**Kick-off: pneumatic three-jaw centric gripper with a through-bore**

Builders of small assembly and machine-loading cells need a compact air gripper that centres round parts as it grips them, from outside or inside. Bar, a hose or an ejector must pass through its middle. We plan 600 a year.

**Targets**
- Stroke 4 mm a jaw, all three moving together, in 0.03 s.
- Gripping force 500 N in total (167 N a jaw) at 6 bar, with 25 mm fingers. Supply is filtered air at 2 to 8 bar, from the customer's valve.
- Workpiece 2.2 kg. Fingers up to 72 mm long.
- Each jaw bears 500 N along the gripper's axis, 25 N m tipping the finger radially and 20 N m tipping it sideways.
- Repeatability 0.01 mm.
- Room: 85 mm diameter, 45 mm high. Mass up to 600 g.
- 7 mm bar passes through.
- 5 to 90 °C, IP40, with a connection for purge air.

**Interfaces**
- Robot adapter: three screws on a 56 mm circle, either M5 from the jaw side or M6 from the adapter. Two 4 mm pins sit 56 mm apart, square to one screw.
- Air: M5 side fittings, or hose-free M4 ports in the mounting face, on the screw circle 15° either side of that same screw.
- Fingers: two M3 screws a jaw, 12 mm apart, with 5 mm centring sleeves.
- Centre: M9 x 1 attachments on the jaw side.
- Position sensing: 4 mm round magnetic switches, changeable with the gripper mounted.
- Optional sprung pusher: three guide pins in 5.5 mm holes on a 38 mm circle, 3 mm travel, held by stop screws from the side.

**Shop**
We are a precision engineering firm with CNC turning and milling, grinding, broaching, wire erosion, gear cutting, sheet work and assembly. Outside suppliers cover castings, forgings, mouldings, sintered parts, heat treatment, coating and catalogue parts.

# The design

### What the fingers ask of a small body

Two cases size this gripper. The first is force: 500 N at the jaws from 6 bar, after friction. The second is leverage: 25 N m on one jaw, whose guide must fit inside an 85 mm circle. The workpiece asks less. At a friction coefficient of 0.1, 500 N holds 50 N, against 22 N for 2.2 kg.

The middle is already taken by the bar, so whatever drives the jaws must surround it.

### One ring piston, or three cylinders

Three radial cylinders are the direct answer. Each needs 167 N / 0.6 N/mm² = 278 mm², a 19 mm bore before friction. They would fit, but nothing ties them together, so centring would need a linkage as well.

I choose one ring piston around a fixed tube. It moves a wedge with three slanted hooks, each in a T-slot in its jaw. One moving piece sets all three positions, and the hooks both push and pull.

The bolt circle limits the bore. The M6 threads reach in to radius 25, and the cover's seal groove reaches out to 24. A 45 mm bore leaves 1 mm between them, and a 47 mm bore would leave none. Closing works on the ring between the 45 mm bore and the 18 mm stem, 1,336 mm², or 802 N at 6 bar. Opening works outside the 11 mm tube, 1,495 mm², or 897 N.

### The wedge angle trades height for force

At 30° to the axis, 7.2 mm of piston travel gives 7.2 x tan 30° = 4.16 mm a jaw. Just 7 mm would give 4.04 mm, which the stops' tolerances and the hooks' play could cut to 3.9 mm. Closing force before friction is 802 x 1.73 = 1,390 N, so 500 N needs 36% of it to survive.

- At 45° the piston moves only 4.2 mm, but 802 N is all there is before friction.
- At 20° the force rises, but travel grows to 11.4 mm. The wedge's room and the cylinder lie one behind the other, so the height grows by twice the extra 4.2 mm, to 48 mm. The limit is 45.

### Guides that carry 25 N m in 26 mm

Each jaw has three ribs a side, at 3 mm pitch, with 16° flanks. They overlap the housing by 2.28 mm a side, so six ribs give 13.7 mm of bearing width. Tipping puts 6 x 25,000 / (26² x 13.7) = 16 MPa on the flanks. A single pair of the same ribs would see three times that on a thin hard coat.

The jaws are 16MnCr5, case-hardened and carbon-coated, and run in hard-anodised grooves. Flank play is 0.01 mm and tip play 0.02 mm. Each jaw is ground to its own guide and stays with it.

### Hooks, stem and stops

Each hook is 6 mm wide and bears on 1 mm of lip either side of a 4 mm neck. The worst place is fully shut, where only 3.5 mm of the hook's height is still in the jaw. At 8 bar the closing push is 1,069 N. Each hook then carries 1,069 / 3 / sin 30° = 713 N on 8.1 mm², or 88 MPa. That calls for case-hardened steel on both sides.

One honed 18 mm bore guides the wedge by its stem and by three lands on its hub, beside the hooks. The piston is 44.6 mm across, so only its seal touches the cylinder.

The piston takes the end stops: a boss on the dividing wall when open, the cover when shut. The wedge then still has 0.3 mm to the top plate or the pocket floors, and the nut has 0.2 mm to the tube's collar. Most of the faces that set this are held to ±0.05 mm. At the nut, four such faces can use up the whole 0.2 mm, before the nut's thickness and the collar's seat are counted, so that gap must grow before release.

### How each piece is made at 600 a year

The main pieces guide, seal or locate on so many faces that a casting would still be machined almost all over. I cut them from bar.

- **Housing, cover and tube:** 7075-T6, turned and hard anodised. The housing and cover are also milled. The housing's guides are broached, and its bores are honed after coating. The broaching tool needs room to run out, so the grooves end in the central bore.
- **Jaws and wedge:** milled, and turned then milled. Both are case-hardened, ground and lapped, and then get a low-friction carbon coating from an outside supplier. It goes on below the steel's tempering heat, so that the case stays hard.
- **Piston:** turned from 303 stainless, which leaves the magnets' field free to reach the switches.
- **Ring nut:** turned from free-cutting steel.
- **Top plate:** laser-cut from 1.5 mm stainless sheet.
- **Type label:** die-cut polycarbonate film in a shallow pocket.

### Air, seals and switches

There are no cables inside. Each M5 side port meets a 2 mm axial drilling from its M4 port in the mounting face, and a slanted drilling leads on to the cylinder. Opening takes 1,495 x 7.2 = 10.8 cm³. In 0.03 s through 2 mm that is about 110 m/s, well below the speed of sound. A third M5 port feeds purge air to the wedge's room.

Eight bought nitrile O-rings seal the cylinder and its air passages. The three sliding ones are squeezed 12 to 13% and enter over 15° cones.

Two C-slots run from the mounting face to the jaw side, so a switch slides in with the gripper mounted. Six 5 x 4 mm magnets sit in the piston in three pairs. A flat on the stem clocks them, and a pair faces the slots whichever way round the wedge goes in. Plugs, screws, dowels and magnets are catalogue parts.

### Building it and getting back in

1. Fit the stem seal, slide the jaws in from the rim and leave them 2.9 mm proud.
2. Lower the wedge from the jaw side. Its hooks find the slots and draw the jaws in.
3. Fit the piston from the base and tighten the ring nut with the jaws shut, when it lies 1.2 mm under the joint face.
4. Screw the centre tube into the cover, pass it through the stem and fit six M3 screws. At 8 bar each carries at most 1,810 mm² x 0.8 / 6 = 241 N.
5. Add the top plate, plugs and label.

The piston's and cover's seals are reached from the base; the stem seal also needs the top plate and wedge out. A worn jaw cannot be swapped alone, because it is matched to its guide.

### Check against the brief

- **Room:** met without side fittings and check valves, 77.6 mm by 40 mm. The body is 76 mm across, and the corners of the open jaws stand 0.8 mm outside it.
- **Mass:** met. The limit is 600 g, my own budget was 510 g, and the pieces add up to about 440 g.
- **Stroke:** met at nominal sizes. They give 4.16 mm less 0.05 mm of play in the hooks, or 4.1 mm. With all four stop faces at the wrong end of their ±0.05 mm it is still (7.2 - 0.2) x tan 30° - 0.05 = 4.0 mm, as long as errors in the nut's thickness and the collar's seat take up no more than 0.2 mm together.
- **Force:** to be tested. With bare steel I estimate 390 to 680 N closing with 25 mm fingers, so with poor lubrication it would miss 500 N. The jaws and wedge therefore have a low-friction carbon coating, which costs money and a little play. If they still miss 500 N on old grease, the wedge angle must shrink, which costs height and loads the arm roots and slot corners harder, so their strength must then be checked again.
- **Stroke time, and full travel at 2 bar:** to be tested.
- **Workpiece:** to be tested with the force. Even 390 N at a friction coefficient of 0.1 holds 39 N, against 22 N. That is 1.8 times the weight, and gripper makers ask for 2, so the 500 N must be proven first. Fingers of 72 mm grip with less, so the 2.2 kg must be tested on those too.
- **Jaw loads:** tipping puts 16 MPa on the guide flanks radially and 20,000 / (12.5 x 3 x 2.28 x 26) = 9 MPa sideways, and 500 N along the axis adds 1.4 MPa. Sideways tipping puts about 20,000 / 4.65 / 2 = 2,150 N on each M3 finger screw, so those screws are the tight spot. Their strength class and preload must be worked out. To be tested.
- **Finger length:** to be tested. At 8 bar the 167 N grows to 223 N, which at 72 mm tips a jaw with 223 x 79 = 18 N m. My upper estimate of 680 N would grow to 302 N a jaw, or 24 N m. The coating adds to that, while guide friction takes more of the force than at 25 mm. So staying within 25 N m is not shown, and the highest force on long fingers must be worked out.
- **Repeatability:** to be tested. Play lets a 72 mm fingertip move by an estimated 0.2 mm sideways and 0.1 mm radially until it is loaded.
- **Through-bore:** met, 8 mm clear for 7 mm bar.
- **Temperature:** to be tested at both ends. The magnets are a 120 °C grade.
- **IP40:** to be tested. The running gaps round the jaws are 0.2 mm or less, but the guides have no wipers, so dusty work needs the purge air.
- **Interfaces:** sizes met; whether the magnets' field trips the switches is to be tested. The pusher's windows, 2.5 by 5.8 mm, allow a 2.4 mm stop screw 3.4 mm of travel.
- **Volume:** 600 a year suits batch machining. Not costed.

Two weak spots remain. The wedge's arm roots see an estimated 420 MPa at 8 bar. The jaws' slot corners see about 320 MPa before friction, or 570 MPa with friction if one jaw takes the whole piston force. Neither is checked for fatigue yet; that comes before release, with thicker webs or larger corner radii if they fall short. Grip also goes when the air goes, unless the customer's valve traps it. Two piloted check valves therefore come in the box, one for each air line. They go in the adapter or close by on the hose, as the 85 mm circle leaves only 42.5 - 31.9 = 10.6 mm outside the side ports. Each has a hand vent for the trapped air. Their holding time with 2.2 kg and their effect on the stroke time must be tested.

The model that follows shows the gripper without its check valves. Please hold its release until the nut's gap has grown, the fatigue check is done and the grip is proven, both its force and its hold when the air fails.

design.py (build123d, millimetres) builds the pieces and their assembly, and ends with product, the parts list, where each made piece names the folder of its shop programs. Its other words: bodies: what moves as one, the first standing still; joins: how the copies of a body hold; joints: a tree, each at 0 in the pose drawn; stops: copies that meet at the end of a range; loops: pins that close a linkage; order: each copy with the way it comes from, and how far; show: about six seconds of the product at work; stands: false if it is held, hung or bolted down; mounted: what a wall, door or bench holds; along: threaded on before the wire is fixed; yearly: how many are made in a year; spec: the ratings, loads, sizes and flows of such a product; aside: pushed off its place meanwhile; drives: what moves each axis; tools: tool points with their payload; tolerances: datums, sizes and fits that matter, by piece. Part 1 of 2:

FILE: design.py
"""Pneumatic three-jaw centric gripper with a through-bore, size 64, 4 mm stroke a jaw.

 Names that end in _Z are heights above the jaws' finger face."""
from math import cos, pi, radians, sin, tan

from build123d import *


# ---- Layout
HEIGHT = 40
JAW_ANGLES = (90, 210, 330)
SIDE_ANGLES = (270, 30, 150)  # the flats between the jaws; the first carries the ports
EDGE = 0.2  # broken edges and the mouths of holes
LEAD = 0.3  # lead-in of fits
FIT_PLAY = 0.03  # the clearance of pilots and running fits comes off the shaft
SEAL_LEAD_W, SEAL_LEAD_L = 0.4, 1.5  # 15 degree cones that ease the sliding seals in
# Sizes are those of the finished pieces; the hard-anodised and carbon-coated fits are cut with room for their coat

# ---- Drive: 45 bore, 7.2 travel, 20.4 cm3 of air a double stroke
BORE_D = 45
TRAVEL = 7.2
WEDGE_ANGLE = 30  # from the main axis
SLOPE = tan(radians(WEDGE_ANGLE))
STROKE = TRAVEL * SLOPE  # 4.16 a jaw, which leaves 4 after the stops' tolerances and the hooks' play
BAR, BAR_MOST = 6, 8
STROKE_SECONDS = 0.03
STOP_BAND = 0.05  # plus or minus, on the faces that make the piston meet its stops before the wedge or the nut meets anything

# ---- Housing, outside
BODY_D, BARREL_D = 76, 65
FACE_Z, STEP_Z, SHOULDER_Z, JOINT_Z = 1, 11, 22, 35
RIM_CHAMFER, STEP_CHAMFER = 0.5, 0.4
FLAT_R, WALL_R, SIDE_BLEND = 32.5, 28.5, 2
BEVEL_H, BEVEL_ANGLE = 3.5, 30
SCALLOP_D, SCALLOP_BLEND = 10, 0.5
BOLT_R, BOLT_HOLE_D = 28, 5.1  # passes an M5 screw from the scallop
BOLT_THREAD, BOLT_THREAD_L = 6, 10  # M6 from the base
PUSHER_R, PUSHER_D = 19, 5.5
PUSHER_L = 13
WINDOW_W, WINDOW_L, WINDOW_Z = 2.5, 5.8, 5
RECESS_D, RECESS_Z = 31.5, 1.8
LABEL_AT, LABEL_POCKET_L, LABEL_POCKET_W, LABEL_POCKET_H = (-13.5, -22.2), 20.4, 6, 0.4
LABEL_GAP, LABEL_T = 0.2, 0.3

# ---- Multi-tooth guide
GUIDE_W, GUIDE_ROOT_W, GUIDE_FLOOR_Z = 10.2, 14.8, 13
RIB_Z, RIB_PITCH, RIBS = 4, 3, 3
RIB_LEVELS = [RIB_Z + k * RIB_PITCH for k in range(RIBS)]
GROOVE_ROOT_H, FLANK_ANGLE = 0.7, 16
FLANK_PLAY, TIP_PLAY = 0.01, 0.02  # at each flank and tip of a rib; the jaw's body and underside run clear
FLANK_LAND = 0.5
GUIDE_START = 5  # the grooves run out in the wedge's bore

# ---- Housing, inside
STEM_BORE_D = 18  # one bore from the top plate to the cylinder; it guides the wedge's hub and stem
ARM_POCKET_W, ARM_POCKET_END, ARM_POCKET_CORNER, ARM_POCKET_Z = 7, 20.5, 3, 15.9
CEILING_Z, BOSS_Z, BOSS_D = 18, 19.3, 24  # dividing wall and its boss
STEM_GROOVE_D, STEM_GROOVE_Z = 20.6, 16.7
SLIDING_GROOVE_W = 1.85  # for a cord of 1.5
COVER_GLAND_D, FACE_GLAND_H = 48, 0.75
BORE_MOUTH_D, BORE_MOUTH_Z = BORE_D + 2 * SEAL_LEAD_W, 31  # the piston seal passes port A's drilling unsqueezed

# ---- Air
PORT_SPREAD, PORT_Z = 15, 29.5
PORT_A, PORT_B = SIDE_ANGLES[0] + PORT_SPREAD, SIDE_ANGLES[0] - PORT_SPREAD  # A opens, B closes
SPOT_D, SPOT_R = 9, 31.9
PORT_THREAD, PORT_CORE_D, PORT_THREAD_L, PORT_DRILL_L = 5, 4.2, 4.8, 6.1  # ISO 16030 M5 port for studs 4 long
AIR_D, AIR_R, AIR_SLANT = 2, 27, 30  # drillings
AIR_FLOOR_Z = {PORT_A: PORT_Z, PORT_B: 15}  # where each axial drilling ends
AIR_MOUTH_Z = {PORT_A: 32.5, PORT_B: 18.5}  # where each slanted drilling enters the bore
AIR_SLANT_L = {PORT_A: 4, PORT_B: 4.5}
TRANSFER_GLAND_D = 6.4
DIRECT_THREAD, DIRECT_PLUG_L = 4, 4  # M4 hose-free ports, closed by set screws with sealant
PURGE_OFFSET, PURGE_Z, PURGE_L, PURGE_PLUG_L = -12, 15, 22.5, 5
PURGE_THREAD_L, PURGE_DRILL_L = 6.6, 8
PLUG_SUNK = 0.3

# ---- C-slots for 4 mm magnetic switches; they run right through, so that a switch slides in from the jaw side of the mounted gripper
SWITCH_SPREAD = 17  # from the middle of each rear flat, toward jaw 1
SWITCH_ANGLES = (SIDE_ANGLES[1] + SWITCH_SPREAD, SIDE_ANGLES[2] - SWITCH_SPREAD)
SWITCH_R, SWITCH_D, SWITCH_NECK = 30, 4.2, 3

# ---- Base cover
COVER_T = HEIGHT - JOINT_Z
COVER_CHAMFER = 0.5
SPIGOT_D, SPIGOT_H = 44.8, 1  # inner wall of the cover gland and the piston's stop
BOLT_CLEAR_D = 6.4
PIN_ANGLES, PIN_D, PIN_CLEAR_D, PIN_CLEAR_L = (0, 180), 4, 4.2, 4  # 4 H7 for the adapter's ISO 8734 pins
DOWEL_ANGLES, DOWEL_D, DOWEL_L, DOWEL_IN, DOWEL_DRILL_L = JAW_ANGLES[:2], 3, 8, 4.5, 6
DOWEL_FIT = 0.02  # tight in the housing and free in the cover
DOWEL_SLOT_L, DOWEL_SLOT_ANGLE = 3.6, sum(DOWEL_ANGLES) / 2 + 90  # the second dowel runs in a slot that points at the first
SCREW_ANGLES = [side + turn for side in SIDE_ANGLES for turn in (-45, 45)]
SCREW_D, SCREW_L, SCREW_CLEAR_D, SCREW_SEAT_D, SCREW_SEAT_H = 3, 8, 3.4, 6, 3.3
SCREW_CORE_D, SCREW_THREAD_L, SCREW_DRILL_L = 2.5, 7.2, 8.5

# ---- Centre tube; its foot is screwed into the cover
TUBE_D, TUBE_BORE_D, TUBE_Z = 11, 8, 0.3
MOUTH_THREAD, MOUTH_PITCH = 9, 1  # M9 x 1 for attachments
MOUTH_THREAD_L = 9
COLLAR_D, COLLAR_H = 22, 1.2  # centres and seats the tube, flush with the cover's spigot
COLLAR_Z = JOINT_Z - SPIGOT_H + COLLAR_H
COLLAR_KEY_R, COLLAR_KEY_D = 9, 2.2  # for a face spanner with 2 pins; tightened to 6 N m
FOOT_THREAD, FOOT_PITCH, FOOT_SUNK = 14, 0.75, 0.1
FOOT_RELIEF_D, FOOT_RELIEF_W, FOOT_GLAND_D = 12.8, 1.3, 14.3  # the thread's relief holds the O-ring
TUBE_FIT_D, TUBE_FIT_L = 9, 3  # 9 H7 locating fit

# ---- Top plate
PLATE_D, PLATE_FLAT_R, PLATE_HOLE_D = 31, 14.7, 11.2
PLATE_T = 1.5
PLATE_SCREW_R, PLATE_SINK_D, PLATE_CLEAR_D = 12, 5, 2.7
PLATE_SCREW_D, PLATE_SCREW_L, PLATE_SCREW_HEAD_D, PLATE_SCREW_KEY = 2.5, 6, 4.7, 1.5
PLATE_CORE_D, PLATE_THREAD_L, PLATE_DRILL_L = 2.05, 5.4, 6.5

# ---- Base jaw; x runs outward from the inner finger seat
SEAT_R, SEAT_PITCH = 20.7, 12
SEAT_D, SEAT_H = 5, 2.5  # 5 H7 for the fingers' centring sleeves
FINGER_THREAD, FINGER_CORE_D, FINGER_THREAD_Z, FINGER_DRILL_Z = 3, 2.5, 8.5, 10
JAW_W, JAW_H, JAW_CHAMFER = 10, 12.8, 0.35
JAW_RIB_W = GUIDE_ROOT_W - 2 * TIP_PLAY
PAD_X, JAW_END_X = -3.4, 15.3
JAW_NOSE_X, JAW_NOSE_Z = -11.3, 2  # the nose passes under the top plate
RIB_LEAD = 0.5  # leads the ribs into their grooves
SLOT_X, SLOT_W, SLOT_T, SLOT_CORNER, NECK_W = -7.8, 7, 2.6, 0.5, 4  # slanted T-slot; x of its outer face at the nose's lower face
SLOT_LEAD, NECK_LEAD = 0.8, 0.4  # at the slot's mouth
LIP_CHAMFER = 0.5  # the lips' inner ends clear the fillets of the wedge's web when the jaws are shut

# ---- Wedge hook
WEDGE_Z, WEDGE_H, HUB_FLAT_R = 5.7, 6.3, 6.9  # the hub has a flat for each jaw's nose, and runs in the bore between them
HUB_RUN = 0.5  # the hub's flats run on past the arms, so that their corners lie clear of the arms' roots
HOOK_W, HOOK_PLAY, HOOK_ROOT, WEB_W, WEB_FILLET = 6, 0.04, 0.3, 3.4, 1.25
HOOK_END_R, HOOK_LEAD = 17.6, 1  # the chamfer that finds the slot
HOOK_T = SLOT_T - HOOK_PLAY
HOOK_OUT_R = SEAT_R + SLOT_X + (WEDGE_Z - JAW_NOSE_Z) * SLOPE - HOOK_PLAY / 2 / cos(radians(WEDGE_ANGLE))  # at the wedge's lower face
HOOK_IN_R = HOOK_OUT_R - HOOK_T / cos(radians(WEDGE_ANGLE))
STEM_D = STEM_BORE_D - FIT_PLAY
LAND_D = STEM_BORE_D - 2 * FIT_PLAY  # the hub's lands are finish-milled and lapped, as the arms keep a round grinder off them
STEM_HOLE_D, TUBE_GROOVE_D, TUBE_GROOVE_Z = 11.3, 13.6, 19.5
PILOT_D, PILOT_L, RELIEF_D, RELIEF_W = 15.2, 1.1, 13.7, 1.3
STEM_THREAD, STEM_PITCH = 15, 1
CLOCK_R, CLOCK_H, CLOCK_PLAY = 8.2, 1, 0.1  # the flat that keeps the magnets under the switch slots

# ---- Piston and ring nut
PISTON_Z = BOSS_Z + TRAVEL / 2  # floor of its dish
PISTON_D, PISTON_RIM_H, PISTON_CHAMFER = 44.6, 5.7, 0.5  # the wedge guides it, and only its seal touches the bore
PISTON_HUB_H = JOINT_Z - SPIGOT_H - BOSS_Z - TRAVEL
DISH_D, DISH_H = 25.4, 1
BACK_D, STOP_RING_D, STOP_RING_H = 37, 32, 0.3  # air gets behind the piston when it rests on the cover
PISTON_GROOVE_D, PISTON_GROOVE_W = 41.5, 2.65
CLOCK_POCKET_D, CLOCK_CORNER = 18.4, 2
NUT_SEAT_D, NUT_SEAT_H = 28.5, 3.3  # the seat's floor lies this far behind the dish
NUT_D, NUT_H = 28, 4  # sunk in the piston; tightened to 5 N m
NUT_KEY_R, KEY_HOLE_D = 10.75, 2.7  # for a face spanner with 2.5 pins
MAGNET_R, MAGNET_D, MAGNET_H, MAGNET_POCKET_D, MAGNET_POCKET_H = 17.5, 5, 4, 5.1, 4.1  # about 4 mT in the C-slots
MAGNET_ANGLES = [side + turn for side in SIDE_ANGLES for turn in (-SWITCH_SPREAD, SWITCH_SPREAD)]  # a pair faces the slots whichever arm drives jaw 1
STEM_SHOULDER_Z = PISTON_Z + CLOCK_H
STEM_END_Z = PISTON_Z + NUT_SEAT_H + NUT_H

# ---- Bought parts
PLUG_D, PLUG_HEAD_H, PLUG_L, PLUG_KEY, PLUG_RING_T = 8, 1.4, 4, 2.5, 0.5
PISTON_SEAL, STEM_SEAL, TUBE_SEAL = (41, 2), (18, 1.5), (11, 1.5)  # bore and cord; squeezed 12 to 13%
HUB_RING, FOOT_RING, COVER_RING, TRANSFER_RING = (13, 1), (12.5, 1), (46, 1), (4.5, 1)  # squeezed 25%

DRILL_POINT = tan(radians(20))  # height of a 140 degree point for each mm of radius
BOTTOM = (Align.CENTER, Align.CENTER, Align.MIN)


def polar(radius, angle, z=0):
    return (radius * cos(radians(angle)), radius * sin(radians(angle)), z)


def inward(radius, angle, z, offset=0):
    """A plane on the outside of the housing whose normal points in, square to the main axis."""
    at = Vector(polar(radius, angle, z)) + Vector(polar(offset, angle + 90))
    return Plane(at, x_dir=(0, 0, 1), z_dir=polar(-1, angle))


def from_base(radius, angle, z=JOINT_Z):
    """A plane whose normal points from the base toward the jaws."""
    return Plane(polar(radius, angle, z), z_dir=(0, 0, -1))


def air_mouth(port):
    """A plane on the bore's wall whose normal runs along the port's slanted drilling."""
    return Plane(polar(BORE_D / 2, port, AIR_MOUTH_Z[port]), z_dir=polar(cos(radians(AIR_SLANT)), port, -sin(radians(AIR_SLANT))))


def turned(profile):
    """A solid of revolution about z from (radius, z) corners."""
    with BuildPart() as body:
        with BuildSketch(Plane.XZ):
            with BuildLine():
                Polyline(*profile, close=True)
            make_face()
        revolve(axis=Axis.Z)
    return body.part


def hole(*steps, mouth=0.0, point=True):
    """The room of a hole along +z: (diameter, depth) steps, a chamfered mouth and the drill's point."""
    first = steps[0][0] / 2
    profile, top = [(0, 0), (first + mouth, 0)] if mouth else [(0, 0)], mouth
    for diameter, depth in steps:
        profile += [(diameter / 2, top), (diameter / 2, depth)]
        top = depth
    return turned(profile + [(0, top + point * steps[-1][0] / 2 * DRILL_POINT)])


def mirrored(half):
    """A whole outline from its half on the positive side."""
    return half + [(-across, z) for across, z in reversed(half)]


def ribs(root_w, tip_w, play):
    """One side of the multi-tooth section as (across, z) corners."""
    def half_height(width):
        return GROOVE_ROOT_H / 2 - play + (GUIDE_ROOT_W - width) / 2 * tan(radians(FLANK_ANGLE))
    corners = ((root_w, -1), (tip_w, -1), (tip_w, 1), (root_w, 1))
    return [(width / 2, z + side * half_height(width)) for z in RIB_LEVELS for width, side in corners]


def slanted(radius, z):
    """A plane square to a hook's slope, on its outer face; its y axis points inward."""
    return Plane((radius, 0, z), x_dir=(0, 1, 0), z_dir=(SLOPE, 0, 1))


def make_housing():
    body_r, barrel_r, bore_r, stem_r = BODY_D / 2, BARREL_D / 2, BORE_D / 2, STEM_BORE_D / 2
    gland_z = JOINT_Z - FACE_GLAND_H
    with BuildPart() as housing:
        # Turned body: guide section, barrel, cylinder bore, dividing wall and the wedge's bore
        add(turned([
            (stem_r + LEAD, RECESS_Z), (RECESS_D / 2, RECESS_Z), (RECESS_D / 2, FACE_Z + EDGE), (RECESS_D / 2 + EDGE, FACE_Z),
            (body_r - RIM_CHAMFER, FACE_Z), (body_r, FACE_Z + RIM_CHAMFER), (body_r, SHOULDER_Z - EDGE), (body_r - EDGE, SHOULDER_Z),
            (barrel_r, SHOULDER_Z), (barrel_r, JOINT_Z - EDGE), (barrel_r - EDGE, JOINT_Z),
            (COVER_GLAND_D / 2, JOINT_Z), (COVER_GLAND_D / 2, gland_z), (BORE_MOUTH_D / 2, gland_z), (BORE_MOUTH_D / 2, BORE_MOUTH_Z),
            (bore_r, BORE_MOUTH_Z - SEAL_LEAD_L), (bore_r, CEILING_Z), (BOSS_D / 2 + BOSS_Z - CEILING_Z, CEILING_Z), (BOSS_D / 2, BOSS_Z),
            (stem_r + EDGE, BOSS_Z), (stem_r, BOSS_Z - EDGE),
            (stem_r, STEM_GROOVE_Z + SLIDING_GROOVE_W), (STEM_GROOVE_D / 2, STEM_GROOVE_Z + SLIDING_GROOVE_W),
            (STEM_GROOVE_D / 2, STEM_GROOVE_Z), (stem_r, STEM_GROOVE_Z), (stem_r, RECESS_Z + LEAD)]))

        # Three sides: flat, step, wall and bevel
        for angle in SIDE_ANGLES:
            with BuildSketch(Plane((0, 0, 0), x_dir=polar(1, angle), z_dir=polar(1, angle - 90))):
                with BuildLine():
                    Polyline((WALL_R - BEVEL_H * tan(radians(BEVEL_ANGLE)), FACE_Z), (WALL_R, FACE_Z + BEVEL_H), (WALL_R, STEP_Z),
                             (FLAT_R - STEP_CHAMFER, STEP_Z), (FLAT_R, STEP_Z + STEP_CHAMFER), (FLAT_R, SHOULDER_Z),
                             (body_r + 1, SHOULDER_Z), (body_r + 1, FACE_Z), close=True)
                make_face()
            extrude(amount=body_r, both=True, mode=Mode.SUBTRACT)
        fillet([edge for edge in housing.edges().filter_by(Axis.Z)
                if STEP_Z < edge.center().Z < SHOULDER_Z and edge.length > 10
                and any(abs(edge.center().dot(Vector(polar(1, angle))) - FLAT_R) < 0.01 for angle in SIDE_ANGLES)], SIDE_BLEND)
        # Blends at the ends of the walls
        with BuildSketch(mode=Mode.PRIVATE) as walls:
            Circle(body_r)
            with PolarLocations(WALL_R, 3, SIDE_ANGLES[0]):
                Rectangle(BODY_D, BODY_D, align=(Align.MIN, Align.CENTER), mode=Mode.SUBTRACT)
            fillet(walls.vertices(), SIDE_BLEND)
        with BuildSketch(Plane.XY.offset(FACE_Z)):
            Circle(body_r + 1)
            add(walls.sketch, mode=Mode.SUBTRACT)
        extrude(amount=STEP_Z - FACE_Z, mode=Mode.SUBTRACT)

        # Scallops, mounting holes, pusher holes with their windows, and the top plate's threads
        for angle in SIDE_ANGLES:
            with Locations(polar(BOLT_R, angle, FACE_Z)):
                add(hole((SCALLOP_D, STEP_Z - FACE_Z), mouth=EDGE, point=False), mode=Mode.SUBTRACT)
            with BuildSketch(Plane(polar(BOLT_R, angle, FACE_Z), x_dir=polar(1, angle), z_dir=(0, 0, 1))):
                Rectangle(SCALLOP_D / 2, SCALLOP_D + 2 * SCALLOP_BLEND, align=(Align.MIN, Align.CENTER))
                with GridLocations(0, SCALLOP_D + 2 * SCALLOP_BLEND, 1, 2):
                    Circle(SCALLOP_BLEND, mode=Mode.SUBTRACT)
            extrude(amount=STEP_Z - FACE_Z, mode=Mode.SUBTRACT)
            with Locations(polar(BOLT_R, angle, STEP_Z)):
                add(hole((BOLT_HOLE_D, JOINT_Z - STEP_Z), mouth=EDGE, point=False), mode=Mode.SUBTRACT)
            with Locations(from_base(BOLT_R, angle)):
                add(hole((BOLT_THREAD, BOLT_THREAD_L), point=False), mode=Mode.SUBTRACT)
            with Locations(polar(PUSHER_R, angle, FACE_Z)):
                add(hole((PUSHER_D, PUSHER_L), mouth=EDGE), mode=Mode.SUBTRACT)
            with BuildSketch(inward(BOLT_R, angle, WINDOW_Z)):
                SlotOverall(WINDOW_L, WINDOW_W)
            extrude(amount=BOLT_R - PUSHER_R, mode=Mode.SUBTRACT)
            with Locations(polar(PLATE_SCREW_R, angle, RECESS_Z)):
                add(hole((PLATE_SCREW_D, PLATE_THREAD_L), (PLATE_CORE_D, PLATE_DRILL_L)), mode=Mode.SUBTRACT)

        # Multi-tooth guides, and pockets in their floors for the wedge's arms
        for angle in JAW_ANGLES:
            with BuildSketch(Plane(polar(GUIDE_START, angle), x_dir=polar(1, angle + 90), z_dir=polar(1, angle))):
                with BuildLine():
                    Polyline(*mirrored([(GUIDE_W / 2 + LEAD, FACE_Z), (GUIDE_W / 2, FACE_Z + LEAD),
                                        *ribs(GUIDE_W, GUIDE_ROOT_W, 0), (GUIDE_W / 2, GUIDE_FLOOR_Z)]), close=True)
                make_face()
            extrude(amount=body_r, mode=Mode.SUBTRACT)
            with BuildSketch(Plane(polar(ARM_POCKET_END / 2, angle, GUIDE_FLOOR_Z), x_dir=polar(1, angle), z_dir=(0, 0, 1))):
                RectangleRounded(ARM_POCKET_END, ARM_POCKET_W, ARM_POCKET_CORNER)
            extrude(amount=ARM_POCKET_Z - GUIDE_FLOOR_Z, mode=Mode.SUBTRACT)

        # Label pocket
        with BuildSketch(Plane.XY.offset(FACE_Z)):
            with Locations(LABEL_AT):
                SlotOverall(LABEL_POCKET_L, LABEL_POCKET_W)
        extrude(amount=LABEL_POCKET_H, mode=Mode.SUBTRACT)
        chamfer(min((wire for face in housing.faces().group_by(Axis.Z)[0] for wire in face.inner_wires()),
                    key=lambda wire: (wire.bounding_box().center() - Vector(LABEL_AT)).length).edges(), EDGE)

        # Air: side port, axial drilling to the direct port, slanted drilling to the chamber
        for port in (PORT_A, PORT_B):
            with Locations(inward(SPOT_R + 1, port, PORT_Z)):
                add(hole((SPOT_D, 1), (PORT_THREAD, 1 + PORT_THREAD_L), (PORT_CORE_D, 1 + PORT_DRILL_L)), mode=Mode.SUBTRACT)
            with Locations(from_base(BOLT_R, port)):
                add(hole((TRANSFER_GLAND_D, FACE_GLAND_H), point=False), mode=Mode.SUBTRACT)
            with Locations(from_base(AIR_R, port)):
                add(hole((AIR_D, JOINT_Z - AIR_FLOOR_Z[port])), mode=Mode.SUBTRACT)
            with Locations(air_mouth(port).offset(-AIR_D)):
                add(hole((AIR_D, AIR_D + AIR_SLANT_L[port])), mode=Mode.SUBTRACT)
        with Locations(inward(FLAT_R, SIDE_ANGLES[1], PURGE_Z, PURGE_OFFSET)):
            add(hole((PORT_THREAD, PURGE_THREAD_L), (PORT_CORE_D, PURGE_DRILL_L)), mode=Mode.SUBTRACT)
            add(hole((AIR_D, PURGE_L)), mode=Mode.SUBTRACT)

        # Cover joint: screws, dowels and room for the adapter's pins
        with Locations(*[from_base(BOLT_R, angle) for angle in SCREW_ANGLES]):
            add(hole((SCREW_D, SCREW_THREAD_L), (SCREW_CORE_D, SCREW_DRILL_L)), mode=Mode.SUBTRACT)
        with Locations(*[from_base(BOLT_R, angle) for angle in DOWEL_ANGLES]):
            add(hole((DOWEL_D - DOWEL_FIT, DOWEL_IN + 0.5), (DOWEL_D - 0.2, DOWEL_DRILL_L), mouth=LEAD), mode=Mode.SUBTRACT)
        with Locations(*[from_base(BOLT_R, angle) for angle in PIN_ANGLES]):
            add(hole((PIN_CLEAR_D, PIN_CLEAR_L)), mode=Mode.SUBTRACT)

        # C-slots
        for angle in SWITCH_ANGLES:
            with Locations(from_base(SWITCH_R, angle)):
                add(hole((SWITCH_D, JOINT_Z - FACE_Z)), mode=Mode.SUBTRACT)
            with Locations(Rot(0, 0, angle) * Pos(SWITCH_R, 0, STEP_Z)):
                Box(body_r - SWITCH_R, SWITCH_NECK, JOINT_Z - STEP_Z, align=(Align.MIN, Align.CENTER, Align.MIN), mode=Mode.SUBTRACT)
    return housing.part


def make_base_cover():
    """Origin in the joint face; the mounting face lies at +z."""
    outer_r, collar_r, gland_r, thread_r = BARREL_D / 2, COLLAR_D / 2, FOOT_GLAND_D / 2, FOOT_THREAD / 2
    seat = COLLAR_H - SPIGOT_H
    with BuildPart() as cover:
        # Spigot and disc, with the seat, gland and thread for the tube's foot
        add(turned([
            (collar_r + EDGE, -SPIGOT_H), (SPIGOT_D / 2 - LEAD, -SPIGOT_H), (SPIGOT_D / 2, LEAD - SPIGOT_H), (SPIGOT_D / 2, 0),
            (outer_r - COVER_CHAMFER, 0), (outer_r, COVER_CHAMFER), (outer_r, COVER_T - EDGE), (outer_r - EDGE, COVER_T),
            (thread_r, COVER_T), (thread_r, seat + FOOT_RELIEF_W), (gland_r, seat + FOOT_RELIEF_W), (gland_r, seat + LEAD), (gland_r + LEAD, seat),
            (collar_r, seat), (collar_r, EDGE - SPIGOT_H)]))
        for angles, steps, lead in (
                (SIDE_ANGLES, [(BOLT_CLEAR_D, COVER_T)], EDGE),  # mounting holes
                (PIN_ANGLES, [(PIN_D, COVER_T)], LEAD),  # the adapter's pins
                ((PORT_A, PORT_B), [(DIRECT_THREAD, COVER_T)], 0),
                (SCREW_ANGLES, [(SCREW_SEAT_D, SCREW_SEAT_H), (SCREW_CLEAR_D, COVER_T)], 0)):
            with Locations(*[from_base(BOLT_R, angle, COVER_T) for angle in angles]):
                add(hole(*steps, mouth=lead, point=False), mode=Mode.SUBTRACT)
        # A hole and a slot for the dowels, with their lead-ins
        with BuildSketch():
            with Locations(polar(BOLT_R, DOWEL_ANGLES[0])):
                Circle((DOWEL_D + DOWEL_FIT) / 2)
            with Locations(polar(BOLT_R, DOWEL_ANGLES[1])):
                SlotOverall(DOWEL_SLOT_L, DOWEL_D + DOWEL_FIT, rotation=DOWEL_SLOT_ANGLE)
        extrude(amount=COVER_T, mode=Mode.SUBTRACT)
        chamfer(cover.edges(Select.LAST).group_by(Axis.Z)[0], LEAD)
        # The C-slots run on through the cover
        with BuildSketch():
            for angle in SWITCH_ANGLES:
                with Locations(Rot(0, 0, angle) * Pos(SWITCH_R, 0)):
                    Circle(SWITCH_D / 2)
                    Rectangle(SWITCH_D, SWITCH_NECK, align=(Align.MIN, Align.CENTER))
        extrude(amount=COVER_T, mode=Mode.SUBTRACT)
    return cover.part


def make_centre_tube():
    """Origin in the collar's seat; the foot lies at +z, and the mouth at -z."""
    tube_r, bore_r, fit_r, collar_r, thread_r = TUBE_D / 2, TUBE_BORE_D / 2, TUBE_FIT_D / 2, (COLLAR_D - FIT_PLAY) / 2, FOOT_THREAD / 2
    mouth, end = TUBE_Z - COLLAR_Z, HEIGHT - FOOT_SUNK - COLLAR_Z
    with BuildPart() as tube:
        # Seal track, collar, relief and thread; inside, the locating fit, the through-bore and the mouth's thread
        add(turned([
            (MOUTH_THREAD / 2 + EDGE, mouth), (tube_r - SEAL_LEAD_W, mouth), (tube_r, mouth + SEAL_LEAD_L), (tube_r, -COLLAR_H),
            (collar_r, -COLLAR_H), (collar_r, -LEAD), (collar_r - LEAD, 0), (FOOT_RELIEF_D / 2, 0), (FOOT_RELIEF_D / 2, FOOT_RELIEF_W),
            (thread_r, FOOT_RELIEF_W), (thread_r, end - 0.5), (thread_r - 0.5, end),
            (fit_r + LEAD, end), (fit_r, end - LEAD), (fit_r, end - TUBE_FIT_L), (bore_r, end - TUBE_FIT_L),
            (bore_r, mouth + MOUTH_THREAD_L), (MOUTH_THREAD / 2, mouth + MOUTH_THREAD_L), (MOUTH_THREAD / 2, mouth + EDGE)]))
        with BuildSketch():
            with PolarLocations(COLLAR_KEY_R, 2):  # for a face spanner
                Circle(COLLAR_KEY_D / 2)
        extrude(amount=-COLLAR_H, mode=Mode.SUBTRACT)
    return tube.part


def make_base_jaw():
    """Origin in the finger face, on the inner seat; x points outward."""
    with BuildPart() as jaw:
        # Ribbed bar
        with BuildSketch(Plane.YZ.offset(JAW_NOSE_X)):
            with BuildLine():
                Polyline(*mirrored([(JAW_W / 2, 0), *ribs(JAW_W, JAW_RIB_W, FLANK_PLAY), (JAW_W / 2, JAW_H)]), close=True)
            make_face()
        extrude(amount=JAW_END_X - JAW_NOSE_X)
        # Lowered nose, and the finger pad's chamfer
        with Locations((JAW_NOSE_X, 0, 0)):
            Box(PAD_X - JAW_NOSE_X, JAW_W, JAW_NOSE_Z, align=(Align.MIN, Align.CENTER, Align.MIN), mode=Mode.SUBTRACT)
        chamfer(jaw.faces().sort_by(Axis.Z)[0].edges(), JAW_CHAMFER)
        # Lead-ins on the inner ends of the ribs
        with BuildSketch():
            with Locations((JAW_NOSE_X, JAW_RIB_W / 2), (JAW_NOSE_X, -JAW_RIB_W / 2)):
                RegularPolygon(RIB_LEAD, 4)
        extrude(amount=JAW_H, mode=Mode.SUBTRACT)
        # Slanted T-slot for the wedge's hook
        with BuildSketch(slanted(SLOT_X, JAW_NOSE_Z)):
            RectangleRounded(SLOT_W, SLOT_T, SLOT_CORNER, align=(Align.CENTER, Align.MIN))
            Rectangle(NECK_W, JAW_H, align=(Align.CENTER, Align.MIN))
        extrude(amount=2 * JAW_H, both=True, mode=Mode.SUBTRACT)
        # Lead-ins at its mouth: on the outer face, and on the lips
        depth = SLOT_LEAD / (1 + SLOPE)
        with BuildSketch(Plane.XZ):
            with Locations((SLOT_X, JAW_NOSE_Z)):
                RegularPolygon(SLOT_LEAD, 4)
        extrude(amount=HOOK_W / 2, both=True, mode=Mode.SUBTRACT)
        with Locations(*[(SLOT_X + SLOT_LEAD - depth, side * HOOK_W / 2, JAW_NOSE_Z) for side in (1, -1)]):
            Cone(depth, 0, depth, align=BOTTOM, mode=Mode.SUBTRACT)
        with BuildSketch(Plane.YZ.offset(JAW_NOSE_X)):
            with Locations((0, JAW_NOSE_Z)):
                RegularPolygon(NECK_W / 2 + NECK_LEAD, 4)
        extrude(amount=SLOT_T, mode=Mode.SUBTRACT)
        # Chamfers on the lips' inner ends
        with BuildSketch():
            with Locations((JAW_NOSE_X, 0)):
                RegularPolygon(NECK_W / 2 + LIP_CHAMFER, 4)
        extrude(amount=JAW_H, mode=Mode.SUBTRACT)
        # Finger seats
        with Locations((0, 0, 0), (SEAT_PITCH, 0, 0)):
            add(hole((SEAT_D, SEAT_H), (FINGER_THREAD, FINGER_THREAD_Z), (FINGER_CORE_D, FINGER_DRILL_Z), mouth=LEAD), mode=Mode.SUBTRACT)
    return jaw.part


def make_wedge_hook():
    """Origin in the face toward the top plate; the stem points to +z."""
    hole_r, stem_r, pilot_r = STEM_HOLE_D / 2, STEM_D / 2, (PILOT_D - FIT_PLAY) / 2
    shoulder, end, groove = STEM_SHOULDER_Z - WEDGE_Z, STEM_END_Z - WEDGE_Z, TUBE_GROOVE_Z - WEDGE_Z
    relief, head_r = shoulder + PILOT_L, HOOK_END_R + HOOK_LEAD
    with BuildPart() as wedge:
        # Hub: three guide lands, and between them three flats with the roots of the webs
        with BuildSketch() as plan:
            Circle(LAND_D / 2)
            with PolarLocations(HUB_FLAT_R, 3, JAW_ANGLES[0]):
                Rectangle(STEM_D, STEM_D, align=(Align.MIN, Align.CENTER), mode=Mode.SUBTRACT)
                Rectangle(HOOK_IN_R - HUB_FLAT_R, WEB_W, align=(Align.MIN, Align.CENTER))
            fillet([corner for corner in plan.vertices() if Vector(corner).length < HUB_FLAT_R + WEB_FILLET], WEB_FILLET)
        extrude(amount=WEDGE_H)
        chamfer([edge for edge in wedge.edges().group_by(Axis.Z)[0].filter_by(GeomType.CIRCLE) if edge.radius > HUB_FLAT_R], LEAD)
        # Slanted hooks, cut off at the head's two faces and its chamfer
        for angle in JAW_ANGLES:
            with BuildSketch(Rot(0, 0, angle) * slanted(HOOK_OUT_R, 0).location) as section:
                Rectangle(HOOK_W, HOOK_T, align=(Align.CENTER, Align.MIN))
                Rectangle(WEB_W, HOOK_T + WEDGE_H, align=(Align.CENTER, Align.MIN))
                fillet([corner for corner in section.vertices().group_by(Axis.Y)[1] if abs(corner.X) < WEB_W / 2 + HOOK_ROOT], HOOK_ROOT)
            extrude(amount=2 * WEDGE_H, both=True)
        add(turned([(0, 0), (head_r, 0), (head_r, WEDGE_H - HOOK_LEAD), (HOOK_END_R, WEDGE_H), (0, WEDGE_H)]), mode=Mode.INTERSECT)
        # Stem with the seal's lead-in, the piston's pilot, the relief that holds its O-ring, and the nut's thread
        add(turned([
            (0, WEDGE_H), (stem_r, WEDGE_H), (stem_r, shoulder - SEAL_LEAD_L), (stem_r - SEAL_LEAD_W, shoulder),
            (pilot_r, shoulder), (pilot_r, relief), (RELIEF_D / 2, relief), (RELIEF_D / 2, relief + RELIEF_W),
            (STEM_THREAD / 2, relief + RELIEF_W), (STEM_THREAD / 2, end - 0.5), (STEM_THREAD / 2 - 0.5, end), (0, end)]))
        # The hub's outline runs on into the stem
        with BuildSketch(Plane.XY.offset(WEDGE_H)):
            Circle(head_r)
            add(plan.sketch, mode=Mode.SUBTRACT)
        extrude(amount=HUB_RUN, mode=Mode.SUBTRACT)
        # Passage for the centre tube, with its seal groove
        add(turned([
            (0, 0), (hole_r + LEAD, 0), (hole_r, LEAD), (hole_r, groove), (TUBE_GROOVE_D / 2, groove), (TUBE_GROOVE_D / 2, groove + SLIDING_GROOVE_W),
            (hole_r, groove + SLIDING_GROOVE_W), (hole_r, end - LEAD), (hole_r + LEAD, end), (0, end)]), mode=Mode.SUBTRACT)
        # Clocking flat; it runs out at 45 degrees so that it passes the stem seal
        flat_z = shoulder - CLOCK_H - CLOCK_PLAY
        with BuildSketch(Plane.YZ):
            Polygon((CLOCK_R, flat_z), (stem_r + 1, flat_z - (stem_r + 1 - CLOCK_R)), (stem_r + 1, relief), (CLOCK_R, relief), align=None)
        extrude(amount=stem_r, both=True, mode=Mode.SUBTRACT)
    return wedge.part


def make_piston():
    """Origin in the floor of its dish; the base lies toward +z."""
    rim_r, back, relieved = PISTON_D / 2, PISTON_RIM_H - DISH_H, PISTON_HUB_H - STOP_RING_H
    groove = (PISTON_RIM_H - PISTON_GROOVE_W) / 2 - DISH_H
    with BuildPart() as piston:
        add(turned([
            (PILOT_D / 2, 0), (DISH_D / 2, 0), (DISH_D / 2 + DISH_H, -DISH_H), (rim_r - PISTON_CHAMFER, -DISH_H), (rim_r, PISTON_CHAMFER - DISH_H),
            (rim_r, groove), (PISTON_GROOVE_D / 2, groove), (PISTON_GROOVE_D / 2, groove + PISTON_GROOVE_W), (rim_r, groove + PISTON_GROOVE_W),
            (rim_r, back - PISTON_CHAMFER), (rim_r - PISTON_CHAMFER, back),
            (BACK_D / 2 + relieved - back, back), (BACK_D / 2, relieved), (STOP_RING_D / 2 + STOP_RING_H, relieved), (STOP_RING_D / 2, PISTON_HUB_H),
            (NUT_SEAT_D / 2, PISTON_HUB_H), (NUT_SEAT_D / 2, NUT_SEAT_H), (PILOT_D / 2, NUT_SEAT_H)]))
        # Pocket with a flat for the stem's end, and the pilot's lead-in
        with BuildSketch() as pocket:
            Circle(CLOCK_POCKET_D / 2)
            with Locations((0, CLOCK_R + CLOCK_PLAY)):
                Rectangle(STEM_BORE_D, STEM_BORE_D, align=(Align.CENTER, Align.MIN), mode=Mode.SUBTRACT)
            fillet([corner for corner in pocket.vertices() if corner.Y > CLOCK_R], CLOCK_CORNER)
        extrude(amount=CLOCK_H, mode=Mode.SUBTRACT)
        with Locations((0, 0, CLOCK_H)):
            Cone(PILOT_D / 2 + LEAD, PILOT_D / 2, LEAD, align=BOTTOM, mode=Mode.SUBTRACT)
        # Magnet pockets
        with Locations(*[polar(MAGNET_R, angle, -DISH_H) for angle in MAGNET_ANGLES]):
            Cylinder(MAGNET_POCKET_D / 2, MAGNET_POCKET_H, align=BOTTOM, mode=Mode.SUBTRACT)
    return piston.part


def make_ring_nut():
    with BuildPart() as nut:
        Cylinder(NUT_D / 2, NUT_H, align=BOTTOM)
        chamfer(nut.edges().filter_by(GeomType.CIRCLE), EDGE)
        with BuildSketch():
            Circle(STEM_THREAD / 2)
            with PolarLocations(NUT_KEY_R, 4):  # for a face spanner
                Circle(KEY_HOLE_D / 2)
        extrude(amount=NUT_H, mode=Mode.SUBTRACT)
    return nut.part


def make_top_plate():
    """Origin in its outer face."""
    with BuildPart() as plate:
        with BuildSketch():
            Circle(PLATE_D / 2)
            with PolarLocations(PLATE_FLAT_R, 3, JAW_ANGLES[0]):
                Rectangle(PLATE_D, PLATE_D / 2, align=(Align.MIN, Align.CENTER), mode=Mode.SUBTRACT)
            Circle(PLATE_HOLE_D / 2, mode=Mode.SUBTRACT)
        extrude(amount=PLATE_T)
        chamfer(plate.faces().sort_by(Axis.Z)[0].outer_wire().edges(), EDGE)
        with Locations(*[polar(PLATE_SCREW_R, angle) for angle in SIDE_ANGLES]):
            add(hole((PLATE_CLEAR_D, PLATE_T), mouth=(PLATE_SINK_D - PLATE_CLEAR_D) / 2, point=False), mode=Mode.SUBTRACT)
    return plate.part


def make_type_label():
    with BuildPart() as label:
        with BuildSketch():
            SlotOverall(LABEL_POCKET_L - 2 * LABEL_GAP, LABEL_POCKET_W - 2 * LABEL_GAP)
        extrude(amount=LABEL_T)
    return label.part


def keyed(profile, top, key, depth):
    """A bought screw, turned from its profile, with a hexagon socket in its top."""
    with BuildPart() as screw:
        add(turned(profile))
        with BuildSketch(Plane.XY.offset(top)):
            RegularPolygon(key / 2, 6, major_radius=False)
        extrude(amount=-depth, mode=Mode.SUBTRACT)
    return screw.part


def make_cover_screw():
    """ISO 4762 M3."""
    r, head_r, head_h = SCREW_D / 2, 2.75, 3
    return keyed([(0, -SCREW_L), (r - 0.3, -SCREW_L), (r, 0.3 - SCREW_L), (r, 0), (head_r, 0), (head_r, head_h - 0.3), (head_r - 0.3, head_h), (0, head_h)], head_h, 2.5, 1.6)


def make_plate_screw():
    """DIN 7991 M2.5."""
    r, head_r, rim = PLATE_SCREW_D / 2, PLATE_SCREW_HEAD_D / 2, (PLATE_SINK_D - PLATE_SCREW_HEAD_D) / 2
    return keyed([(0, -PLATE_SCREW_L), (r - 0.25, -PLATE_SCREW_L), (r, 0.25 - PLATE_SCREW_L), (r, r - head_r - rim), (head_r, -rim), (head_r, 0), (0, 0)], 0, PLATE_SCREW_KEY, 1.1)


def make_port_plug():
    r, head_r = PORT_THREAD / 2, PLUG_D / 2
    return keyed([(0, -PLUG_L), (r - 0.4, -PLUG_L), (r, 0.4 - PLUG_L), (r, 0), (head_r, 0), (head_r, PLUG_HEAD_H - 0.3), (head_r - 0.3, PLUG_HEAD_H), (0, PLUG_HEAD_H)], PLUG_HEAD_H, PLUG_KEY, 2.5)


def make_plug_ring():
    with BuildPart() as ring:
        with BuildSketch():
            Circle(PLUG_D / 2 - 0.1)
            Circle(PORT_THREAD / 2 + 0.05, mode=Mode.SUBTRACT)
        extrude(amount=PLUG_RING_T)
    return ring.part


def set_screw(d, length):
    """ISO 4026."""
    return keyed([(0, -length), (0.38 * d, -length), (d / 2, 0.12 * d - length), (d / 2, 0), (0, 0)], 0, d / 2, 0.39 * length)


def make_direct_port_plug():
    return set_screw(DIRECT_THREAD, DIRECT_PLUG_L)


def make_purge_plug():
    return set_screw(PORT_THREAD, PURGE_PLUG_L)


def slug(d, length, edge):
    with BuildPart() as body:
        Cylinder(d / 2, length, align=BOTTOM)
        chamfer(body.edges().filter_by(GeomType.CIRCLE), edge)
    return body.part


def make_cover_dowel():
    return slug(DOWEL_D, DOWEL_L, 0.3)


def make_magnet():
    return slug(MAGNET_D, MAGNET_H, 0.15)


def o_ring(bore, cord):
    with BuildPart() as ring:
        Torus((bore + cord) / 2, cord / 2)
    return ring.part


def make_piston_seal():
    return o_ring(*PISTON_SEAL)


def make_stem_seal():
    return o_ring(*STEM_SEAL)


def make_tube_seal():
    return o_ring(*TUBE_SEAL)


def make_hub_o_ring():
    return o_ring(*HUB_RING)


def make_foot_o_ring():
    return o_ring(*FOOT_RING)


def make_cover_o_ring():
    return o_ring(*COVER_RING)


def make_transfer_o_ring():
    return o_ring(*TRANSFER_RING)

if __name__ == "__main__":
    jaw, magnet, dowel = make_base_jaw(), make_magnet(), make_cover_dowel()
    cover_screw, plate_screw, transfer_ring = make_cover_screw(), make_plate_screw(), make_transfer_o_ring()
    port_plug, plug_ring, direct_plug = make_port_plug(), make_plug_ring(), make_direct_port_plug()
    flip = Rot(180, 0, 0)
    assembly = Compound(children=[
        Location((0, 0, 0)) * make_housing(),  # Housing-1
        Location((0, 0, JOINT_Z)) * make_base_cover(),  # Base cover-1
        Location((0, 0, COLLAR_Z)) * make_centre_tube(),  # Centre tube-1
        Location((0, 0, RECESS_Z - PLATE_T)) * make_top_plate(),  # Top plate-1
        Location((*LABEL_AT, FACE_Z + LABEL_POCKET_H - LABEL_T)) * make_type_label(),  # Type label-1
        *[Location(polar(SEAT_R, angle), (0, 0, angle)) * jaw for angle in JAW_ANGLES],  # Base jaw
        Location((0, 0, WEDGE_Z)) * make_wedge_hook(),  # Wedge hook-1
        Location((0, 0, PISTON_Z)) * make_piston(),  # Piston-1
        Location((0, 0, PISTON_Z + NUT_SEAT_H)) * make_ring_nut(),  # Ring nut-1
        *[Location(polar(MAGNET_R, angle, PISTON_Z - DISH_H + MAGNET_POCKET_H - MAGNET_H)) * magnet for angle in MAGNET_ANGLES],  # Magnet
        Location((0, 0, PISTON_Z - DISH_H + PISTON_RIM_H / 2)) * make_piston_seal(),  # Piston seal-1
        Location((0, 0, STEM_GROOVE_Z + SLIDING_GROOVE_W / 2)) * make_stem_seal(),  # Stem seal-1
        Location((0, 0, TUBE_GROOVE_Z + SLIDING_GROOVE_W / 2)) * make_tube_seal(),  # Tube seal-1
        Location((0, 0, STEM_SHOULDER_Z + PILOT_L + RELIEF_W / 2)) * make_hub_o_ring(),  # Hub O-ring-1
        Location((0, 0, COLLAR_Z + FOOT_RELIEF_W / 2)) * make_foot_o_ring(),  # Foot O-ring-1
        Location((0, 0, JOINT_Z - FACE_GLAND_H / 2)) * make_cover_o_ring(),  # Cover O-ring-1
        *[Location(polar(BOLT_R, port, JOINT_Z - FACE_GLAND_H / 2)) * transfer_ring for port in (PORT_A, PORT_B)],  # Transfer O-ring
        *[Location(polar(BOLT_R, angle, JOINT_Z - DOWEL_IN)) * dowel for angle in DOWEL_ANGLES],  # Cover dowel
        *[Location(polar(BOLT_R, angle, HEIGHT - SCREW_SEAT_H)) * cover_screw for angle in SCREW_ANGLES],  # Cover screw
        *[Location(polar(PLATE_SCREW_R, angle, RECESS_Z - PLATE_T)) * flip * plate_screw for angle in SIDE_ANGLES],  # Plate screw
        *[Location(inward(SPOT_R, port, PORT_Z)) * flip * plug_ring for port in (PORT_A, PORT_B)],  # Plug ring
        *[Location(inward(SPOT_R + PLUG_RING_T, port, PORT_Z)) * flip * port_plug for port in (PORT_A, PORT_B)],  # Port plug
        *[Location(polar(BOLT_R, port, HEIGHT - PLUG_SUNK)) * direct_plug for port in (PORT_A, PORT_B)],  # Direct port plug
        Location(inward(FLAT_R - PLUG_SUNK, SIDE_ANGLES[1], PURGE_Z, PURGE_OFFSET)) * flip * make_purge_plug(),  # Purge plug-1
    ])


def copies(name, count):
    return [f"{name}-{k + 1}" for k in range(count)]


def o_ring_entry(size):
    return {"bought": f"ORING {size[0]}x{size[1]}", "material": "rubber NBR", "finish": "black rubber"}


def thread(male, d, pitch, start, end):
    return {"male": male, "d": d, "pitch": pitch, "from": [0, 0, start], "to": [0, 0, end]}


def fit(diameter, z, size, angle=0, **more):
    """The tolerance of a round face about the piece's axis."""
    return {"at": polar(diameter / 2, angle, z), "size": size, **more}


def placed(point, within, **more):
    """The tolerance of a plane face."""
    return {"at": point, "place": within, **more}


def beside(radius, across, angle, z):
    """A point on the arm or guide at that angle."""
    return tuple(Vector(polar(radius, angle, z)) + Vector(polar(across, angle + 90)))


def bearing_faces(tip_w, play):
    """A point on each flank and tip of the multi-tooth section as (across, z)."""
    flanks = [(across, z) for across, z in ribs(tip_w - FLANK_LAND, tip_w, play) if across < tip_w / 2]
    return mirrored(flanks + [(tip_w / 2, z) for z in RIB_LEVELS])


HARD_COAT, BRIGHT = "#b9aa8c anodised aluminium", "#e6e4e6 stainless steel"
CARBON_COAT = "#3c3d41 steel"  # low-friction carbon on the hardened case
JAWS = copies("Base jaw", 3)
UP, DOWN = [0, 0, 1], [0, 0, -1]
JAW_NEWTONS = 167  # a third of the rated 500 N
FINGER_L, ROLL_MOMENT, TIP_MOMENT = 72, 20, 25  # the longest finger, and the N m that a jaw is rated for
CLOSING_AREA = pi / 4 * (BORE_D ** 2 - STEM_BORE_D ** 2)  # the smaller side of the piston
PAD_R = SEAT_R + SEAT_PITCH / 2
HOOK_MIDDLE = (NECK_W + HOOK_W) / 4  # where a hook bears on a lip
JAW_WAITS = (WEDGE_Z + WEDGE_H - JAW_NOSE_Z) * SLOPE - (HOOK_LEAD + SLOT_LEAD) / 2  # the middle of the places at which a jaw's slot catches its hook

product = {
    "name": "Pneumatic three-jaw centric gripper with through-bore",
    "yearly": 600,
    "pieces": {
        "Housing": {"folder": "housing", "material": "aluminium 7075-T6", "finish": HARD_COAT},
        "Base cover": {"folder": "base_cover", "material": "aluminium 7075-T6", "finish": HARD_COAT,
                       "threads": [thread(False, FOOT_THREAD, FOOT_PITCH, COLLAR_Z + FOOT_RELIEF_W - JOINT_Z, COVER_T)]},
        "Centre tube": {"folder": "centre_tube", "material": "aluminium 7075-T6", "finish": HARD_COAT,
                        "threads": [thread(True, FOOT_THREAD, FOOT_PITCH, FOOT_RELIEF_W, HEIGHT - FOOT_SUNK - COLLAR_Z)]},
        "Top plate": {"folder": "top_plate", "material": "stainless steel 304", "finish": BRIGHT},
        "Type label": {"folder": "type_label", "material": "PC", "finish": "#123f66 plastic"},
        "Base jaw": {"folder": "base_jaw", "material": "case-hardening steel 16MnCr5", "finish": CARBON_COAT},
        "Wedge hook": {"folder": "wedge_hook", "material": "case-hardening steel 16MnCr5", "finish": CARBON_COAT,
                       "threads": [thread(True, STEM_THREAD, STEM_PITCH, STEM_SHOULDER_Z + PILOT_L + RELIEF_W - WEDGE_Z, STEM_END_Z - WEDGE_Z)]},
        "Piston": {"folder": "piston", "material": "stainless steel 303", "finish": "stainless steel"},
        "Ring nut": {"folder": "ring_nut", "material": "free-cutting steel 11SMnPb30", "finish": "blackened steel",
                     "threads": [thread(False, STEM_THREAD, STEM_PITCH, 0, NUT_H)]},
        "Magnet": {"bought": f"MAGNET {MAGNET_D}x{MAGNET_H}"},  # neodymium of a grade for 120 C, all with the same pole out
        "Piston seal": o_ring_entry(PISTON_SEAL),
        "Stem seal": o_ring_entry(STEM_SEAL),
        "Tube seal": o_ring_entry(TUBE_SEAL),
        "Hub O-ring": o_ring_entry(HUB_RING),
        "Foot O-ring": o_ring_entry(FOOT_RING),
        "Cover O-ring": o_ring_entry(COVER_RING),
        "Transfer O-ring": o_ring_entry(TRANSFER_RING),
        "Cover dowel": {"bought": f"ISO2338 {DOWEL_D}x{DOWEL_L}"},
        "Cover screw": {"bought": f"ISO4762 M{SCREW_D}x{SCREW_L}"},
        "Plate screw": {"bought": "countersunk socket screw DIN 7991 M2.5x6, A2", "material": "stainless steel 304", "finish": BRIGHT, "grams": 0.3,
                        "threads": [thread(True, PLATE_SCREW_D, 0.45, -1.25, -PLATE_SCREW_L)]},
        "Port plug": {"bought": "pneumatic blanking plug M5, hexagon socket 2.5, nickel-plated brass", "material": "brass", "finish": "nickel", "grams": 1.1,
                      "threads": [thread(True, PORT_THREAD, 0.8, 0, -PLUG_L)]},
        "Plug ring": {"bought": "sealing ring for M5, 5.1 x 7.8 x 0.5, polyamide", "material": "PA6", "finish": "light grey plastic", "grams": 0.02},
        "Direct port plug": {"bought": f"ISO4026 M{DIRECT_THREAD}x{DIRECT_PLUG_L}"},
        "Purge plug": {"bought": f"ISO4026 M{PORT_THREAD}x{PURGE_PLUG_L}"},
    },
    "bodies": {
        "housing": ["Housing-1"],
        "piston": ["Wedge hook-1", "Piston-1", "Ring nut-1", "Piston seal-1", "Tube seal-1", "Hub O-ring-1", *copies("Magnet", 6)],
        **{f"jaw {k + 1}": [copy] for k, copy in enumerate(JAWS)},
    },
    "joins": [
        *[[copy, "Piston-1", "glue"] for copy in copies("Magnet", 6)],
        *[[copy, "Housing-1", "press"] for copy in copies("Cover dowel", 2)],
        ["Type label-1", "Housing-1", "glue"],
    ],
    "joints": [
        {"name": "piston", "type": "slide", "on": "housing", "moves": "piston", "at": [0, 0, PISTON_Z], "axis": DOWN, "range": [-TRAVEL / 2, TRAVEL / 2]},
        *[{"name": f"jaw {k + 1}", "type": "slide", "on": "housing", "moves": f"jaw {k + 1}", "at": polar(SEAT_R, angle, RIB_LEVELS[1]),
           "axis": polar(1, angle), "range": [-STROKE / 2, STROKE / 2]} for k, angle in enumerate(JAW_ANGLES)],
    ],
    "loops": [{"between": [f"jaw {k + 1}", "piston"], "type": "slot", "at": polar((HOOK_IN_R + HOOK_OUT_R) / 2 + SLOPE, angle, WEDGE_Z + 1),
               "axis": polar(1, angle + 90), "along": polar(SLOPE, angle, 1)} for k, angle in enumerate(JAW_ANGLES)],
    "stops": [
        {"joint": "piston", "at": TRAVEL / 2, "between": ["Piston-1", "Housing-1"]},
        {"joint": "piston", "at": -TRAVEL / 2, "between": ["Piston-1", "Base cover-1"]},
    ],
    # Supply: air at 2 to 8 bar from an outside 5/2 valve, port A to open and port B to close. A piloted check valve
    # with a hand vent goes in each line, outside the gripper; both are packed with it. The gripper has no
    # electrics of its own; optional 24 V switches slide into the C-slots and read the piston's magnets.
    # The forces are those of closing, before the seals' friction; it opens with an eighth more
    "drives": [{"joint": "piston", "by": ["Housing-1", "Piston-1"], "rated": round(CLOSING_AREA * BAR / 10), "peak": round(CLOSING_AREA * BAR_MOST / 10),
                "speed": round(TRAVEL / STROKE_SECONDS), "brake": False}],
    "tools": [{"on": "Top plate-1", "at": [0, 0, 0], "payload_kg": 2.2}],
    # Guides, hooks, the wedge's lands and all seals and their tracks get a lithium grease for pneumatics, NLGI 2, as they go in
    "order": [
        {"put": ["Housing-1"]},
        {"put": ["Stem seal-1"], "from": UP, "travel": 20},
        *[{"put": [copy], "from": polar(1, angle), "travel": 30} for copy, angle in zip(JAWS, JAW_ANGLES)],
        {"group": "wedge", "steps": [
            {"put": ["Wedge hook-1"]},
            {"put": ["Tube seal-1"], "from": UP, "travel": 12},
            {"put": ["Hub O-ring-1"], "from": UP, "travel": 6}]},
        # The jaws wait 4.9 out (2.9 proud of the rim), give or take 0.8, until the hooks have entered their slots; the wedge then draws them home
        {"put": ["@wedge"], "from": DOWN, "travel": 35, "aside": {copy: polar(JAW_WAITS, angle) for copy, angle in zip(JAWS, JAW_ANGLES)}},
        {"group": "piston", "steps": [
            {"put": ["Piston-1"]},
            {"put": copies("Magnet", 6), "from": DOWN, "travel": 5},
            {"put": ["Piston seal-1"], "from": UP, "travel": 8}]},
        {"put": ["@piston"], "from": UP, "travel": 15},
        {"put": ["Ring nut-1"], "from": UP, "travel": 10},  # tightened with the jaws shut, when it lies just under the joint face
        {"put": copies("Cover dowel", 2), "from": UP, "travel": 6},
        {"put": ["Cover O-ring-1", *copies("Transfer O-ring", 2)], "from": UP, "travel": 6},
        {"group": "tube", "steps": [
            {"put": ["Centre tube-1"]},
            {"put": ["Foot O-ring-1"], "from": UP, "travel": 6}]},
        {"group": "cover", "steps": [
            {"put": ["Base cover-1"]},
            {"put": ["@tube"], "from": DOWN, "travel": 7}]},
        {"put": ["@cover"], "from": UP, "travel": 39},
        {"put": copies("Cover screw", 6), "from": UP, "travel": 13},
        {"put": copies("Direct port plug", 2), "from": UP, "travel": 6},
        {"put": ["Top plate-1"], "from": DOWN, "travel": 4},
        {"put": copies("Plate screw", 3), "from": DOWN, "travel": 8},
        *[{"put": [f"{name}-{k + 1}"], "from": polar(1, port), "travel": 6} for k, port in enumerate((PORT_A, PORT_B)) for name in ("Plug ring", "Port plug")],
        {"put": ["Purge plug-1"], "from": polar(1, SIDE_ANGLES[1]), "travel": 7},
        {"put": ["Type label-1"], "from": DOWN, "travel": 3},
    ],
    "show": [{"move": {"piston": place * TRAVEL / 2}, "seconds": seconds} for place, seconds in ((1, 0.8), (-1, 1.2), (-1, 0.5), (1, 1.2), (-1, 1.2), (0, 0.8))],
    "stands": False,
    "mounted": ["Base cover-1", "Housing-1"],
    # All limits hold after coating, honing, grinding and lapping. One tool cuts all grooves of a guide, so they stray together;
    # each jaw's ribs are ground to suit its measured guide, for 0.02 of lift and 0.04 sideways, and the jaw is kept with it.
    # The limits of hooks, T-slots and seats put each finger seat within 0.025 of the common radius
    "tolerances": {
        "Housing": {"general": "ISO 2768-mK", "datums": [polar(BOLT_R, 115, JOINT_Z), polar(BORE_D / 2, 0, PISTON_Z)], "features": [
            fit(BORE_D, PISTON_Z, "H7", ra=0.4),
            fit(STEM_BORE_D, GUIDE_FLOOR_Z, "H7", SIDE_ANGLES[0], position=0.02, ra=0.4),
            fit(STEM_GROOVE_D, STEM_GROOVE_Z + SLIDING_GROOVE_W / 2, "H9", position=0.04, ra=1.6),
            placed(polar((COVER_GLAND_D + BORE_MOUTH_D) / 4, 0, JOINT_Z - FACE_GLAND_H), 0.02, ra=1.6),
            *[placed(polar(BOLT_R + TRANSFER_RING[0] / 2, port, JOINT_Z - FACE_GLAND_H), 0.02, ra=1.6) for port in (PORT_A, PORT_B)],
            *[placed(beside(BOLT_R, across, angle, z), 0.015, ra=0.8) for angle in JAW_ANGLES for across, z in bearing_faces(GUIDE_ROOT_W, 0)],
            *[{"at": polar(BOLT_R, angle, JOINT_Z - DOWEL_IN / 2), "d": DOWEL_D - DOWEL_FIT, "size": "H7", "position": 0.04} for angle in DOWEL_ANGLES],
            placed(polar((STEM_BORE_D + BOSS_D) / 4, 0, BOSS_Z), STOP_BAND),
            *[placed(polar(HOOK_OUT_R, angle, ARM_POCKET_Z), STOP_BAND) for angle in JAW_ANGLES]]},
        "Base cover": {"general": "ISO 2768-mK", "datums": [polar(BOLT_R, 115), polar(COLLAR_D / 2, 0, -SPIGOT_H / 2)], "features": [
            fit(COLLAR_D, -SPIGOT_H / 2, "H8"),
            fit(FOOT_GLAND_D, FOOT_RELIEF_W, "H9", ra=1.6),
            placed(polar(STOP_RING_D / 2, 0, -SPIGOT_H), STOP_BAND),
            {"at": polar(BOLT_R, DOWEL_ANGLES[0], COVER_T / 2), "d": DOWEL_D + DOWEL_FIT, "size": "H7", "position": 0.04},
            *[{"at": polar(BOLT_R, angle, COVER_T / 2), "d": PIN_D, "size": "H7", "position": 0.04} for angle in PIN_ANGLES]]},
        "Centre tube": {"general": "ISO 2768-mK", "datums": [polar(COLLAR_KEY_R, 90), polar((COLLAR_D - FIT_PLAY) / 2, 90, -COLLAR_H / 2)], "features": [
            fit(TUBE_D, TUBE_GROOVE_Z - COLLAR_Z, "h8", position=0.03, ra=0.4),
            fit(COLLAR_D - FIT_PLAY, -COLLAR_H / 2, "h7", 90),
            placed(polar(COLLAR_KEY_R, 90, -COLLAR_H), STOP_BAND),
            fit(FOOT_RELIEF_D, FOOT_RELIEF_W / 2, "h9", ra=1.6),
            fit(TUBE_FIT_D, HEIGHT - COLLAR_Z - TUBE_FIT_L / 2, "H7", position=0.04)]},
